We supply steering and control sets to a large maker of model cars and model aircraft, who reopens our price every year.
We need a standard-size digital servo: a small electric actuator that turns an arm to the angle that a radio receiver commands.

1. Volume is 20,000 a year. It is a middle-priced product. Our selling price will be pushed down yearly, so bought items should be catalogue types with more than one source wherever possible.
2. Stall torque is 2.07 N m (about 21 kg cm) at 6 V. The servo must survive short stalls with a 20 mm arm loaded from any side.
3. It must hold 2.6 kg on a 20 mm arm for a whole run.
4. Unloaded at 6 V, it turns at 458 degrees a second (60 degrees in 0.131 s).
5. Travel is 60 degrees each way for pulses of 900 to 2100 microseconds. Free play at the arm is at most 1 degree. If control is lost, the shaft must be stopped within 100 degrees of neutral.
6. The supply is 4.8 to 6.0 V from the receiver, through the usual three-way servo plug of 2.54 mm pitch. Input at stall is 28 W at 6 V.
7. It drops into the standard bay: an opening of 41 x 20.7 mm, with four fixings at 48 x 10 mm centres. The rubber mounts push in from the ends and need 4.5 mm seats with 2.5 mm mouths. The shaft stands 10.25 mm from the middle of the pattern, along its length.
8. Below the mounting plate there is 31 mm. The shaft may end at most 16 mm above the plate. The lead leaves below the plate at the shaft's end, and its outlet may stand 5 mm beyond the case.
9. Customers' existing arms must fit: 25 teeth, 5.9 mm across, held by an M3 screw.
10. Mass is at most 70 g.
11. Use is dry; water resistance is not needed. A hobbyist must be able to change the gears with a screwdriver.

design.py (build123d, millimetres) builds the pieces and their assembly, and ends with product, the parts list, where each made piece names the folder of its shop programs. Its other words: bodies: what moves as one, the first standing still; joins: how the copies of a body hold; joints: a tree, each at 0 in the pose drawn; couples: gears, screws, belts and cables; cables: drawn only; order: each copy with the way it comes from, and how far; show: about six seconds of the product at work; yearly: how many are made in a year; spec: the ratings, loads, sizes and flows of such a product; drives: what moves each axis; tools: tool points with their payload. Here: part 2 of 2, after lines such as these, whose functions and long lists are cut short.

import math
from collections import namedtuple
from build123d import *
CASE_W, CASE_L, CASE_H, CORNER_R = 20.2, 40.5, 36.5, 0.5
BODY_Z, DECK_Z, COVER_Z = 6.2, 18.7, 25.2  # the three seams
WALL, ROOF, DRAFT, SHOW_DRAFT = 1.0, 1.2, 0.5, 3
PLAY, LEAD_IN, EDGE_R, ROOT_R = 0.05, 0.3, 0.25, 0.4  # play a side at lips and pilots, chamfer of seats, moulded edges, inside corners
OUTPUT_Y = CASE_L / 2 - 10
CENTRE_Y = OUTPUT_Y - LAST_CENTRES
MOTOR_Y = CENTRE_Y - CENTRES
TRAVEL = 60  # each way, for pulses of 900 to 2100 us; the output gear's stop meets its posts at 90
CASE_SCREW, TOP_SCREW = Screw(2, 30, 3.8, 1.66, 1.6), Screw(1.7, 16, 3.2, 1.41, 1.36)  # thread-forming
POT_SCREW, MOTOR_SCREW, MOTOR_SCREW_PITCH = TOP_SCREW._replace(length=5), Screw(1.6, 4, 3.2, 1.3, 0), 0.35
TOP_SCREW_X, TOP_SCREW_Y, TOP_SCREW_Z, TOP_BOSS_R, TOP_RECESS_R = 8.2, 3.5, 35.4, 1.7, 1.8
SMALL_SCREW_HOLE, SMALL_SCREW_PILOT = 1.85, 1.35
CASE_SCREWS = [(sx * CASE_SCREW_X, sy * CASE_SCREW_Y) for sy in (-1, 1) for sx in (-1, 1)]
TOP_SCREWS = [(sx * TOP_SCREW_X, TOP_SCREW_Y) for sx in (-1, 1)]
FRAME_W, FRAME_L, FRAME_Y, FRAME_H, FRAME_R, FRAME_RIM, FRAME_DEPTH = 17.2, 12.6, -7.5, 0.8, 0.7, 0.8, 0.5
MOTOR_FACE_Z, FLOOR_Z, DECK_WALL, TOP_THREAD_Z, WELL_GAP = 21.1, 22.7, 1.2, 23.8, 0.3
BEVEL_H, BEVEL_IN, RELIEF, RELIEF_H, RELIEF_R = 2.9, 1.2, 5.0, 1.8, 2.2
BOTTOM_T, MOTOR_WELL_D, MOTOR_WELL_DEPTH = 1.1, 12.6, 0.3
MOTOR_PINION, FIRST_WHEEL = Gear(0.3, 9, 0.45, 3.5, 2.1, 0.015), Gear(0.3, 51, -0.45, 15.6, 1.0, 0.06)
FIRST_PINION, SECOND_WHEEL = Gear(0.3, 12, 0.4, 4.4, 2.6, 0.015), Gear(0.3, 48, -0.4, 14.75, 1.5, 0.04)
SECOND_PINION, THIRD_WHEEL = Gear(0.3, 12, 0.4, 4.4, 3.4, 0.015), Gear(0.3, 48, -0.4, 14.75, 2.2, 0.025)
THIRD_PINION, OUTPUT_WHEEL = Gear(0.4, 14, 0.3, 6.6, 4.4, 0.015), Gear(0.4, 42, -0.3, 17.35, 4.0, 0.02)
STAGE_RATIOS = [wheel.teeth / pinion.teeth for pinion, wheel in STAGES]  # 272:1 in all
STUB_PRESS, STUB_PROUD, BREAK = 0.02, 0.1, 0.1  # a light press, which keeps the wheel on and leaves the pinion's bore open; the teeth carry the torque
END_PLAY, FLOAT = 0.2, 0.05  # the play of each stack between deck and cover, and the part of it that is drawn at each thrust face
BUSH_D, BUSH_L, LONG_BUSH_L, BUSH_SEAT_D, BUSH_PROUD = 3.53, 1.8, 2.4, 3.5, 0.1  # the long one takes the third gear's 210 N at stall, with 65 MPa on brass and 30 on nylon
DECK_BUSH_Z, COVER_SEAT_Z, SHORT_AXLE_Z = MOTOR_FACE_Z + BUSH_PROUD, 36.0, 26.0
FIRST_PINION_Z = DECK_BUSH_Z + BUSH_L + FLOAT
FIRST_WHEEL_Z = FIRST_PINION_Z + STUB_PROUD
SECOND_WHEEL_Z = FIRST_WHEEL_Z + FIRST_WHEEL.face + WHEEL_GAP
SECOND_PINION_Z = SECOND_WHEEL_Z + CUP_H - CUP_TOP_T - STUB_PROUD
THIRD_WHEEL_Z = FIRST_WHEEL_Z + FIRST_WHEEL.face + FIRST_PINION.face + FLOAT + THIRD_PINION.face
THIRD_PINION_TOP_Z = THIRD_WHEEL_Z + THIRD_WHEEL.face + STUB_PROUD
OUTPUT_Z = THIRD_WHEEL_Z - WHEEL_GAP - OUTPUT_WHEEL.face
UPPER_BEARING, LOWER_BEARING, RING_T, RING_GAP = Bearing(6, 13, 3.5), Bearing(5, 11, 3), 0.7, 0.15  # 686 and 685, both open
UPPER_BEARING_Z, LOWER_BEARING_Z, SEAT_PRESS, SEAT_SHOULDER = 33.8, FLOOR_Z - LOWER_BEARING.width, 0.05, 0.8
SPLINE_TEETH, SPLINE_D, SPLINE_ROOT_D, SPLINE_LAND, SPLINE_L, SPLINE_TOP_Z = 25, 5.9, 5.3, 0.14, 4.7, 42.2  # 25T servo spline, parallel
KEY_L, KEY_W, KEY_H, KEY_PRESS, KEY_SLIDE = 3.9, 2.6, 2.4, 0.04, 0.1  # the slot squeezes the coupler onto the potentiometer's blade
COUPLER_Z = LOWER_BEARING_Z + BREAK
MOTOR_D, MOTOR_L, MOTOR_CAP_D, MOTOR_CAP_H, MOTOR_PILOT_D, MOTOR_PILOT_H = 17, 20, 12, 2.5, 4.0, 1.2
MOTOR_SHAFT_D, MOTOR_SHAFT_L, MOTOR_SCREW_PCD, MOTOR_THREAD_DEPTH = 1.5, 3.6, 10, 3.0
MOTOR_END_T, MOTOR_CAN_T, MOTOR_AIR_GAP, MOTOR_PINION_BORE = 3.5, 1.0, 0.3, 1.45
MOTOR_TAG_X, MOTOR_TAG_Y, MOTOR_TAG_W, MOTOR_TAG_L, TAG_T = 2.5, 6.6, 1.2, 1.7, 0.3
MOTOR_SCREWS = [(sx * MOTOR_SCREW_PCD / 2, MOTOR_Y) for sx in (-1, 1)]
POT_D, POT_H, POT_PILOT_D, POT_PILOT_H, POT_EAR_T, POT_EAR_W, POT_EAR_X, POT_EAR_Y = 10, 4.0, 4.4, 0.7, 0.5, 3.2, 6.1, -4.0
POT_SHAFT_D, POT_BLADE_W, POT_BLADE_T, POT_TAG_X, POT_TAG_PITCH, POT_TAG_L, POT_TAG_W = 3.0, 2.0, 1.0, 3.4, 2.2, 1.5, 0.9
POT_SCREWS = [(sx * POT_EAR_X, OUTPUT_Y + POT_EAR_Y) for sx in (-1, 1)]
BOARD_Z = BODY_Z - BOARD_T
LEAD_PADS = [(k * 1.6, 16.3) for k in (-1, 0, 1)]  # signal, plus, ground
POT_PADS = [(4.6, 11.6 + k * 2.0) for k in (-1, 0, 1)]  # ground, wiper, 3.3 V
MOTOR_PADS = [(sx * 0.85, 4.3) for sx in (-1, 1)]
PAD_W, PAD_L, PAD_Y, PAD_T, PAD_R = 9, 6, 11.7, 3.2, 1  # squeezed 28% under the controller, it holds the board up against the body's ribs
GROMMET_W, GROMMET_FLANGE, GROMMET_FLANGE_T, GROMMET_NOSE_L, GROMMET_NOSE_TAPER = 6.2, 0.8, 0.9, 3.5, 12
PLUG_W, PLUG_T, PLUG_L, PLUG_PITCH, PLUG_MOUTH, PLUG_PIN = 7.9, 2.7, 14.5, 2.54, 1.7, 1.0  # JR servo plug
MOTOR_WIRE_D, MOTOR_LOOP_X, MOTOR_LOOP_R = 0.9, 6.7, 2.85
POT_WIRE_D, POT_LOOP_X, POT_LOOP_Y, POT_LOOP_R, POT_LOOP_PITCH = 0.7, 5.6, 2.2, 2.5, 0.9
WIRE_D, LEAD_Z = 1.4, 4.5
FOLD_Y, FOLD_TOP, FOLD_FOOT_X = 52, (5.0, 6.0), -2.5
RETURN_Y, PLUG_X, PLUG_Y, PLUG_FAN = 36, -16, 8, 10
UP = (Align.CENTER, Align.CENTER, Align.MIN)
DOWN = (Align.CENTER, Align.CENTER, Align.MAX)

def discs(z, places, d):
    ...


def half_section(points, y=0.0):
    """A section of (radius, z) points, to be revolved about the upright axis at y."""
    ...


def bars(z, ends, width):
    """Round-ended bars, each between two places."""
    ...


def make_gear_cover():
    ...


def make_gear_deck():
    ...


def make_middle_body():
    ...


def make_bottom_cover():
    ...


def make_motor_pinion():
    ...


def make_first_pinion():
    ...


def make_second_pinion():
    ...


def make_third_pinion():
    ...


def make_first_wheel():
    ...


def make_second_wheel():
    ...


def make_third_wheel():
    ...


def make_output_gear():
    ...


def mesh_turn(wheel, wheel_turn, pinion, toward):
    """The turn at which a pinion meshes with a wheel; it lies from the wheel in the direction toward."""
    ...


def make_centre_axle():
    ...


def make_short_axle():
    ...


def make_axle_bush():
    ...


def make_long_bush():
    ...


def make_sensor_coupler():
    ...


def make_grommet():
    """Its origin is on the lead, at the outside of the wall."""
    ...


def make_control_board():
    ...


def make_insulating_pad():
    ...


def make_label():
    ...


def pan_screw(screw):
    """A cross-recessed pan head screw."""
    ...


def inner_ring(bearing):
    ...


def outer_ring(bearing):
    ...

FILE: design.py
def make_motor_stator():
    """Can, magnet and brush cap; the front face is at z = 0."""
    r, can, bore, inside = MOTOR_D / 2, MOTOR_L - MOTOR_CAP_H, MOTOR_SHAFT_D / 2 + 0.02, MOTOR_D / 2 - MOTOR_CAN_T
    magnet_r, magnet_z = inside - MOTOR_CAN_T - 2 * MOTOR_AIR_GAP, MOTOR_END_T + MOTOR_CAN_T + 2 * MOTOR_AIR_GAP - MOTOR_L
    section = [(bore, MOTOR_PILOT_H), (MOTOR_PILOT_D / 2 - LEAD_IN, MOTOR_PILOT_H), (MOTOR_PILOT_D / 2, MOTOR_PILOT_H - LEAD_IN), (MOTOR_PILOT_D / 2, 0), (r - LEAD_IN, 0), (r, -LEAD_IN),
               (r, LEAD_IN - can), (r - LEAD_IN, -can), (MOTOR_CAP_D / 2, -can), (MOTOR_CAP_D / 2, -MOTOR_L), (0, -MOTOR_L), (0, -can), (bore, -can),
               (bore, MOTOR_END_T - MOTOR_L), (inside, MOTOR_END_T - MOTOR_L), (inside, -MOTOR_END_T), (magnet_r, -MOTOR_END_T), (magnet_r, magnet_z), (bore, magnet_z)]
    with BuildPart() as stator:
        revolve(half_section(section), Axis.Z)
        extrude(discs(0, [(x, 0) for x, _ in MOTOR_SCREWS], MOTOR_SCREW.d), -MOTOR_THREAD_DEPTH, mode=Mode.SUBTRACT)
        with Locations(*[(sx * MOTOR_TAG_X, MOTOR_TAG_Y, -can) for sx in (-1, 1)]):
            Box(MOTOR_TAG_W, TAG_T, MOTOR_TAG_L, align=DOWN)
    return stator.part


def make_motor_rotor():
    """Shaft and bell-shaped winding."""
    shaft, r = MOTOR_SHAFT_D / 2, MOTOR_D / 2 - MOTOR_CAN_T - MOTOR_AIR_GAP
    top, low, end = -MOTOR_END_T - MOTOR_AIR_GAP, MOTOR_END_T + MOTOR_AIR_GAP - MOTOR_L, MOTOR_CAP_H + FLOAT - MOTOR_L
    section = [(0, MOTOR_SHAFT_L), (shaft - BREAK, MOTOR_SHAFT_L), (shaft, MOTOR_SHAFT_L - BREAK), (shaft, low + MOTOR_CAN_T), (r - MOTOR_CAN_T, low + MOTOR_CAN_T),
               (r - MOTOR_CAN_T, top), (r, top), (r, low), (shaft, low), (shaft, end), (0, end)]
    with BuildPart() as rotor:
        revolve(half_section(section), Axis.Z)
    return rotor.part


def make_potentiometer():
    """Body with two ears and three tags; the mounting face is at z = 0."""
    ears = [(x, y - OUTPUT_Y) for x, y in POT_SCREWS]
    with BuildPart() as pot:
        Cylinder(POT_D / 2, POT_H, align=DOWN)
        extrude(bars(0, [((0, 0), ear) for ear in ears], POT_EAR_W), -POT_EAR_T)
        extrude(discs(0, ears, SMALL_SCREW_HOLE), -POT_EAR_T, mode=Mode.SUBTRACT)
        Cylinder(POT_PILOT_D / 2, POT_PILOT_H, align=UP)
        chamfer(pot.edges().group_by(Axis.Z)[-1], LEAD_IN)
        extrude(discs(WALL - POT_H, [(0, 0)], POT_SHAFT_D + PLAY), POT_H + POT_PILOT_H, mode=Mode.SUBTRACT)
        with Locations(*[(POT_TAG_X, k * POT_TAG_PITCH, -POT_H) for k in (-1, 0, 1)]):
            Box(TAG_T, POT_TAG_W, POT_TAG_L, align=DOWN)
    return pot.part


def make_potentiometer_shaft():
    foot = WALL + FLOAT - POT_H
    with BuildPart() as shaft:
        extrude(discs(foot, [(0, 0)], POT_SHAFT_D), POT_PILOT_H - foot)
        with Locations((0, 0, POT_PILOT_H)):
            Box(POT_BLADE_W, POT_BLADE_T, KEY_H, align=UP)
        chamfer(shaft.edges().group_by(Axis.Z)[-1], LEAD_IN)
    return shaft.part


def make_plug():
    """Three sockets in a housing with two keying bevels; the wires enter at y = 0."""
    with BuildPart() as plug:
        Box(PLUG_W, PLUG_L, PLUG_T, align=(Align.CENTER, Align.MAX, Align.MIN))
        chamfer(plug.edges().filter_by(Axis.Y).group_by(Axis.Z)[-1], 2 * EDGE_R)
        for y, size in ((0, PLUG_MOUTH), (-PLUG_L, PLUG_PIN)):
            with Locations(*[(k * PLUG_PITCH, y, PLUG_T / 2) for k in (-1, 0, 1)]):
                Box(size, PLUG_L / 2, size, mode=Mode.SUBTRACT)
    return plug.part


# The train at neutral, each gear turned into mesh with the next
OUTPUT_TURN = 90
THIRD_TURN = mesh_turn(OUTPUT_WHEEL, OUTPUT_TURN, THIRD_PINION, -90)
SECOND_TURN = mesh_turn(THIRD_WHEEL, THIRD_TURN, SECOND_PINION, -90)
FIRST_TURN = mesh_turn(SECOND_WHEEL, SECOND_TURN, FIRST_PINION, 90)
MOTOR_TURN = mesh_turn(FIRST_WHEEL, FIRST_TURN, MOTOR_PINION, -90)
FLIP = Rot(180, 0, 0)

if __name__ == "__main__":
    axle_bush = make_axle_bush()
    case_screw, top_screw, motor_screw, pot_screw = map(pan_screw, (CASE_SCREW, TOP_SCREW, MOTOR_SCREW, POT_SCREW))
    assembly = Compound(children=[
        Location() * make_gear_deck(),  # Gear deck-1
        Location() * make_gear_cover(),  # Gear cover-1
        Location() * make_middle_body(),  # Middle body-1
        Location() * make_bottom_cover(),  # Bottom cover-1
        Location((0, 0, CASE_H + FRAME_H - FRAME_DEPTH)) * make_label(),  # Label-1
        Location((0, OUTPUT_Y, OUTPUT_Z), OUTPUT_TURN) * make_output_gear(),  # Output gear-1
        Location((0, OUTPUT_Y, UPPER_BEARING_Z)) * inner_ring(UPPER_BEARING),  # Upper bearing inner ring-1
        Location((0, OUTPUT_Y, UPPER_BEARING_Z)) * outer_ring(UPPER_BEARING),  # Upper bearing outer ring-1
        Location((0, OUTPUT_Y, LOWER_BEARING_Z)) * inner_ring(LOWER_BEARING),  # Lower bearing inner ring-1
        Location((0, OUTPUT_Y, LOWER_BEARING_Z)) * outer_ring(LOWER_BEARING),  # Lower bearing outer ring-1
        Location((0, CENTRE_Y, THIRD_WHEEL_Z), THIRD_TURN) * make_third_wheel(),  # Third wheel-1
        Location((0, CENTRE_Y, THIRD_PINION_TOP_Z), THIRD_TURN) * FLIP * make_third_pinion(),  # Third pinion-1
        Location((0, MOTOR_Y, SECOND_WHEEL_Z), SECOND_TURN) * make_second_wheel(),  # Second wheel-1
        Location((0, MOTOR_Y, SECOND_PINION_Z), SECOND_TURN) * make_second_pinion(),  # Second pinion-1
        Location((0, CENTRE_Y, FIRST_WHEEL_Z), FIRST_TURN) * make_first_wheel(),  # First wheel-1
        Location((0, CENTRE_Y, FIRST_PINION_Z), FIRST_TURN) * make_first_pinion(),  # First pinion-1
        Location((0, MOTOR_Y, MOTOR_FACE_Z + MOTOR_SHAFT_L - MOTOR_PINION.face), MOTOR_TURN) * make_motor_pinion(),  # Motor pinion-1
        Location((0, CENTRE_Y, DECK_BUSH_Z)) * make_centre_axle(),  # Centre axle-1
        Location((0, MOTOR_Y, SHORT_AXLE_Z)) * make_short_axle(),  # Short axle-1
        Location((0, CENTRE_Y, DECK_BUSH_Z + BUSH_L)) * FLIP * axle_bush,  # Axle bush-1
        Location((0, MOTOR_Y, COVER_SEAT_Z - BUSH_L)) * axle_bush,  # Axle bush-2
        Location((0, CENTRE_Y, COVER_SEAT_Z - LONG_BUSH_L)) * make_long_bush(),  # Long bush-1
        Location((0, MOTOR_Y, MOTOR_FACE_Z)) * make_motor_stator(),  # Motor stator-1
        Location((0, MOTOR_Y, MOTOR_FACE_Z)) * make_motor_rotor(),  # Motor rotor-1
        Location((0, OUTPUT_Y, DECK_Z)) * make_potentiometer(),  # Potentiometer-1
        Location((0, OUTPUT_Y, DECK_Z), OUTPUT_TURN) * make_potentiometer_shaft(),  # Potentiometer shaft-1
        Location((0, OUTPUT_Y, COUPLER_Z), OUTPUT_TURN) * make_sensor_coupler(),  # Sensor coupler-1
        Location((0, 0, BOARD_Z)) * make_control_board(),  # Control board-1
        Location((0, PAD_Y, BOTTOM_T)) * make_insulating_pad(),  # Insulating pad-1
        Location((0, CASE_L / 2, LEAD_Z)) * make_grommet(),  # Grommet-1
        Location((PLUG_X, PLUG_Y, 0)) * make_plug(),  # Plug-1
        *[Location((x, y, RELIEF_H)) * FLIP * case_screw for x, y in CASE_SCREWS],  # Case screw
        *[Location((x, y, TOP_SCREW_Z)) * top_screw for x, y in TOP_SCREWS],  # Top screw
        *[Location((x, y, FLOOR_Z)) * motor_screw for x, y in MOTOR_SCREWS],  # Motor screw
        *[Location((x, y, DECK_Z - POT_EAR_T)) * FLIP * pot_screw for x, y in POT_SCREWS],  # Sensor screw
    ])


def way(*points):
    return [["case", list(point), list(direction)] for point, direction in points]


def lead_wire(k):
    """One wire of the flat lead, from its solder hole through the grommet and round the fold to the plug; k is -1, 0 or 1 across."""
    across, out, back = k * WIRE_D, (0, 1, 0), (0, -1, 0)
    top, foot = Vector(FOLD_TOP[0] + across, FOLD_Y, FOLD_TOP[1]), Vector(FOLD_FOOT_X + across, FOLD_Y, WIRE_D / 2)
    socket_x, socket_z = PLUG_X + k * PLUG_PITCH, PLUG_T / 2
    return way(((*LEAD_PADS[k + 1], LEAD_Z), out), ((across, CASE_L / 2 - WALL - GROMMET_FLANGE_T / 2, LEAD_Z), out), ((across, CASE_L / 2 + GROMMET_NOSE_L, LEAD_Z), out),
               *bend(top, out, foot), ((foot.X, RETURN_Y, foot.Z), back), ((PLUG_X + across, PLUG_Y + PLUG_FAN, foot.Z), back),
               ((socket_x, PLUG_Y, socket_z), back), ((socket_x, PLUG_Y - PLUG_L / 4, socket_z), back))


def bend(start, heading, end):
    """Points and headings along an arc."""
    arc = Edge.make_tangent_arc(start, heading, end)
    return [(arc @ (n / 4), arc % (n / 4)) for n in range(5)]


def motor_wire(k):
    """From its tag out round a loop under the board, and up into its solder hole; 17 long."""
    (x, y), r = MOTOR_PADS[k], MOTOR_LOOP_R
    side, z, tag_y = math.copysign(1, x), BOARD_Z - r, MOTOR_Y + MOTOR_TAG_Y + TAG_T / 2
    out = bend((side * (MOTOR_LOOP_X - r), tag_y, z), (side, 0, 0), (side * MOTOR_LOOP_X, tag_y + r, z))
    back = bend((side * MOTOR_LOOP_X, y - r, z), (0, 1, 0), (side * (MOTOR_LOOP_X - r), y, z))
    return way(((side * MOTOR_TAG_X, tag_y, z), (side, 0, 0)), *out, *back[:-1], *bend((x + side * r, y, z), (-side, 0, 0), (x, y, BOARD_Z)))


def pot_wire(k):
    """From its tag round a service loop toward the motor, and down into its solder hole; 28 long, so that it is soldered with the board 15 outside the case."""
    (x, y), r, lane = POT_PADS[k], POT_LOOP_R, k * POT_LOOP_PITCH
    tag, low = Vector(POT_TAG_X, OUTPUT_Y + (1 - k) * POT_TAG_PITCH, BODY_Z + 3 * r), BODY_Z + r
    out_x, back_x = POT_LOOP_X + POT_LOOP_PITCH - lane, x - lane
    leave = bend(tag, (1, -1, 0), (out_x, tag.Y - (out_x - tag.X) / math.tan(math.pi / 8), tag.Z))
    loop = bend((out_x, POT_LOOP_Y, tag.Z), (0, -1, 0), (back_x, POT_LOOP_Y, low))
    return way(*leave, *loop, *bend((back_x, y - r, low), (0, 1, 0), (x, y, BODY_Z)))


def hinge(name, moves, y, z):
    return {"name": name, "type": "hinge", "on": "case", "moves": moves, "at": [0, y, z], "axis": [0, 0, 1]}


def from_above(*copies, travel=20):
    return {"put": list(copies), "from": [0, 0, 1], "travel": travel}


def from_below(*copies, travel=30):
    return {"put": list(copies), "from": [0, 0, -1], "travel": travel}


NYLON = {"material": "PA6-GF30", "finish": "black plastic"}
HARD_STEEL = {"material": "case-hardening steel 16MnCr5", "finish": "steel"}
TOUGH_STEEL = {"material": "alloy steel 42CrMo4", "finish": "steel"}  # tempered bar of 30 HRC, whose flanks last at 750 MPa; the first mesh has 460 at the rated torque
AXLE_STEEL = {"material": "bearing steel 100Cr6", "finish": "steel"}
BRASS = {"material": "brass C360", "finish": "brass"}
MOTOR = "coreless DC motor 17 x 20, 6 V, 1.1 ohm, 22500 rpm, 2.55 mN m/A, knurled 1.5 shaft"
POTENTIOMETER = "servo potentiometer 5 kohm, 220 degrees"
UPPER, LOWER = "ball bearing 686 open 6 x 13 x 3.5", "ball bearing 685 open 5 x 11 x 3"
STALL_TORQUE, RATED_TORQUE, SPEED = 2.07, 0.52, 458  # N m and degrees a second at 6 V; a quarter of stall may last

product = {
    "name": "Standard digital servo, 21 kg cm",
    "yearly": 20000,
    "pieces": {
        "Gear cover": {"folder": "gear_cover", **NYLON},
        "Gear deck": {"folder": "gear_deck", **NYLON},
        "Bottom cover": {"folder": "bottom_cover", **NYLON},
        "Middle body": {"folder": "middle_body", "material": "aluminium 6063-T6", "finish": "#ee7f3c anodised aluminium"},
        "Label": {"folder": "label", "material": "PET", "finish": "#f08a28 plastic"},
        "Output gear": {"folder": "output_gear", **HARD_STEEL},
        "Third pinion": {"folder": "third_pinion", **HARD_STEEL},
        "Second pinion": {"folder": "second_pinion", **HARD_STEEL},
        "First pinion": {"folder": "first_pinion", **HARD_STEEL},
        "Third wheel": {"folder": "third_wheel", **HARD_STEEL},
        "Second wheel": {"folder": "second_wheel", **TOUGH_STEEL},
        "First wheel": {"folder": "first_wheel", **TOUGH_STEEL},
        "Motor pinion": {"folder": "motor_pinion", **TOUGH_STEEL},
        "Centre axle": {"folder": "centre_axle", **AXLE_STEEL},
        "Short axle": {"folder": "short_axle", **AXLE_STEEL},
        "Axle bush": {"folder": "axle_bush", **BRASS},
        "Long bush": {"folder": "long_bush", **BRASS},
        "Sensor coupler": {"folder": "sensor_coupler", "material": "acetal (POM)", "finish": "white plastic"},
        "Control board": {"folder": "control_board", "material": "FR4", "finish": "green plastic"},
        "Insulating pad": {"folder": "insulating_pad", "material": "foam", "finish": "dark grey foam"},
        "Grommet": {"folder": "grommet", "material": "rubber NBR", "finish": "black rubber"},
        "Motor stator": {"bought": MOTOR, "material": "steel", "finish": "zinc steel", "grams": 16.5, "threads": [
            {"male": False, "d": MOTOR_SCREW.d, "pitch": MOTOR_SCREW_PITCH, "from": [x, 0, 0], "to": [x, 0, -MOTOR_THREAD_DEPTH]} for x, _ in MOTOR_SCREWS]},
        "Motor rotor": {"bought": MOTOR, "material": "copper", "finish": "copper", "grams": 2.5},
        "Potentiometer": {"bought": POTENTIOMETER, "material": "PBT-GF30", "finish": "dark green plastic", "grams": 1.0},
        "Potentiometer shaft": {"bought": POTENTIOMETER, "material": "brass", "finish": "brass", "grams": 0.25},
        "Upper bearing inner ring": {"bought": UPPER, "material": "steel", "finish": "steel", "grams": 0.55},
        "Upper bearing outer ring": {"bought": UPPER, "material": "steel", "finish": "steel", "grams": 1.35},
        "Lower bearing inner ring": {"bought": LOWER, "material": "steel", "finish": "steel", "grams": 0.35},
        "Lower bearing outer ring": {"bought": LOWER, "material": "steel", "finish": "steel", "grams": 0.8},
        "Plug": {"bought": "JR servo plug, 3-way 2.54 mm, 6 V, 3 A and 5 A peak", "material": "PA6", "finish": "black plastic", "grams": 0.6},
        "Case screw": {"bought": "TAPPING 2x30", "finish": "blackened steel"},
        "Top screw": {"bought": "TAPPING 1.7x16", "finish": "blackened steel"},
        "Motor screw": {"bought": "ISO7045 M1.6x4"},  # with a thread-locking patch, which is not drawn
        "Sensor screw": {"bought": "TAPPING 1.7x5"},
    },
    "bodies": {
        "case": ["Gear deck-1"],
        "output shaft": ["Output gear-1", "Sensor coupler-1", "Potentiometer shaft-1", "Upper bearing inner ring-1", "Lower bearing inner ring-1"],
        "third gear": ["Third wheel-1", "Third pinion-1"],
        "second gear": ["Second wheel-1", "Second pinion-1"],
        "first gear": ["First wheel-1", "First pinion-1"],
        "rotor": ["Motor rotor-1", "Motor pinion-1"],
    },
    "joins": [
        ["Motor pinion-1", "Motor rotor-1", "press"],
        ["First pinion-1", "First wheel-1", "press"],
        ["Second pinion-1", "Second wheel-1", "press"],
        ["Third pinion-1", "Third wheel-1", "press"],
        ["Short axle-1", "Gear deck-1", "press"],
        # These five are pushed in by hand, come out for service, and are kept by the shoulders that shut them in
        ["Sensor coupler-1", "Output gear-1", "press"],
        ["Upper bearing inner ring-1", "Output gear-1", "press"],
        ["Upper bearing outer ring-1", "Gear cover-1", "press"],
        ["Lower bearing inner ring-1", "Output gear-1", "press"],
        ["Lower bearing outer ring-1", "Gear deck-1", "press"],
        # The bushes are knurled
        ["Axle bush-1", "Gear deck-1", "press"],
        ["Axle bush-2", "Gear cover-1", "press"],
        ["Long bush-1", "Gear cover-1", "press"],
        ["Label-1", "Gear cover-1", "glue"],
        ["Insulating pad-1", "Bottom cover-1", "glue"],
    ],
    "joints": [
        {**hinge("output", "output shaft", OUTPUT_Y, UPPER_BEARING_Z), "range": [-TRAVEL, TRAVEL]},
        hinge("third", "third gear", CENTRE_Y, THIRD_WHEEL_Z),
        hinge("second", "second gear", MOTOR_Y, SECOND_PINION_Z),
        hinge("first", "first gear", CENTRE_Y, FIRST_WHEEL_Z),
        hinge("motor", "rotor", MOTOR_Y, MOTOR_FACE_Z),
    ],
    "couples": [
        {"follows": "third", "drive": "output", "ratio": -STAGE_RATIOS[3], "between": ["Third pinion-1", "Output gear-1"]},
        {"follows": "second", "drive": "third", "ratio": -STAGE_RATIOS[2], "between": ["Second pinion-1", "Third wheel-1"]},
        {"follows": "first", "drive": "second", "ratio": -STAGE_RATIOS[1], "between": ["First pinion-1", "Second wheel-1"]},
        {"follows": "motor", "drive": "first", "ratio": -STAGE_RATIOS[0], "between": ["Motor pinion-1", "First wheel-1"]},
    ],
    # Stall: 6 V / (1.1 ohm + 0.2 in bridge, shunt and lead) = 4.6 A; x 2.55 mN m/A x 272 x 0.66 (friction 0.17 at teeth and axles) = 2.11 N m.
    # Free: 22500 rpm / 272, less 7% for drag = 461 degrees a second.
    # Backlash at the output is 0.4 degrees in the teeth and about 0.7 with the gears' play on their axles; the potentiometer reads the output itself.
    "drives": [{"joint": "output", "by": ["Motor stator-1", "Motor rotor-1"], "rated": RATED_TORQUE, "peak": STALL_TORQUE, "speed": SPEED, "brake": False}],
    "tools": [{"on": "Output gear-1", "at": [0, OUTPUT_Y, SPLINE_TOP_Z], "payload_kg": 2.6}],  # the rated torque on a 20 mm arm; the arm is the user's, so the load stands on the axis
    # Rails: 4.8 to 6.0 V, 1.2 A at the rated torque, 4.6 A at stall, where the current limit is set, from the receiver by plug, red and brown wires (22 AWG) to J1; 3.3 V, 10 mA, from regulator U2.
    # Motor: MOSFET bridge Q1 to Q4, which drives and brakes, by two 24 AWG wires from J3; its current by shunt R6 to the comparator and ADC of U1.
    # Potentiometer: 3.3 V, wiper and ground by three wires from J2 to the ADC of U1.
    # Command: the yellow wire to a timer input of U1. There is no holding brake, fan or stop button: without supply there is no drive.
    "cables": [
        *[{"d": WIRE_D, "finish": colour, "through": lead_wire(k)} for k, colour in ((-1, "#f7b322 plastic"), (0, "#d8202a plastic"), (1, "#4a241c plastic"))],
        *[{"d": MOTOR_WIRE_D, "finish": colour, "through": motor_wire(k)} for k, colour in enumerate(("red plastic", "black plastic"))],
        *[{"d": POT_WIRE_D, "finish": colour, "through": pot_wire(k)} for k, colour in enumerate(("black plastic", "white plastic", "red plastic"))],
    ],
    "order": [
        {"put": ["Gear deck-1"]},
        from_above("Axle bush-1", "Short axle-1"),
        from_above("Lower bearing inner ring-1", "Lower bearing outer ring-1"),
        from_below("Potentiometer-1", "Potentiometer shaft-1", travel=20),
        from_below("Sensor screw-1", "Sensor screw-2", travel=12),
        {"group": "first gear", "steps": [{"put": ["First wheel-1"]}, from_above("First pinion-1", travel=5)]},
        {"put": ["@first gear"], "path": [[0, 0, 0.8], [0, 1.2, 0], [0, 0, 15]]},  # slid under the roof of the bridge, it drops on its bush
        from_above("Centre axle-1"),
        {"group": "motor", "steps": [{"put": ["Motor stator-1", "Motor rotor-1"]}, from_above("Motor pinion-1", travel=5)]},
        from_below("@motor", travel=15),
        from_above("Motor screw-1", "Motor screw-2"),
        from_below("Middle body-1"),
        {"group": "output gear", "steps": [{"put": ["Output gear-1"]}, from_below("Sensor coupler-1", travel=10)]},
        from_above("@output gear"),
        {"group": "second gear", "steps": [{"put": ["Second wheel-1"]}, from_above("Second pinion-1", travel=5)]},
        from_above("@second gear"),
        {"group": "third gear", "steps": [{"put": ["Third pinion-1"]}, from_above("Third wheel-1", travel=5)]},
        from_above("@third gear"),  # then the train is greased; the grease is not drawn
        {"group": "cover", "steps": [{"put": ["Gear cover-1"]}, from_below("Axle bush-2", "Long bush-1", travel=15),
                                     from_below("Upper bearing inner ring-1", "Upper bearing outer ring-1", travel=15)]},
        from_above("@cover"),
        from_above("Top screw-1", "Top screw-2", travel=30),
        from_below("Control board-1", travel=15),  # its wires are soldered outside the case, and their loops fold in
        from_below("Grommet-1", travel=15),  # threaded on the lead before that is soldered, it comes in with the board
        {"group": "bottom", "steps": [{"put": ["Bottom cover-1"]}, from_above("Insulating pad-1", travel=10)]},
        from_below("@bottom", travel=15),
        from_below(*[f"Case screw-{n}" for n in (1, 2, 3, 4)], travel=35),
        from_above("Label-1", travel=10),
        from_above("Plug-1", travel=10),  # it comes crimped on the bought lead
    ],
    "show": [
        {"move": {"output": TRAVEL}, "seconds": 1},
        {"move": {"output": -TRAVEL}, "seconds": 2},
        {"move": {"output": TRAVEL / 2}, "seconds": 1.2},
        {"move": {"output": -TRAVEL / 2}, "seconds": 1},
        {"move": {"output": 0}, "seconds": 0.8},
    ],
    "spec": {
        "grams": 63, "volts": 6, "watts": 28,
        "mates": [["Output gear-1", "M3"]],
        "loads": [{"joint": "output", "newton_metres": STALL_TORQUE}],
    },
}
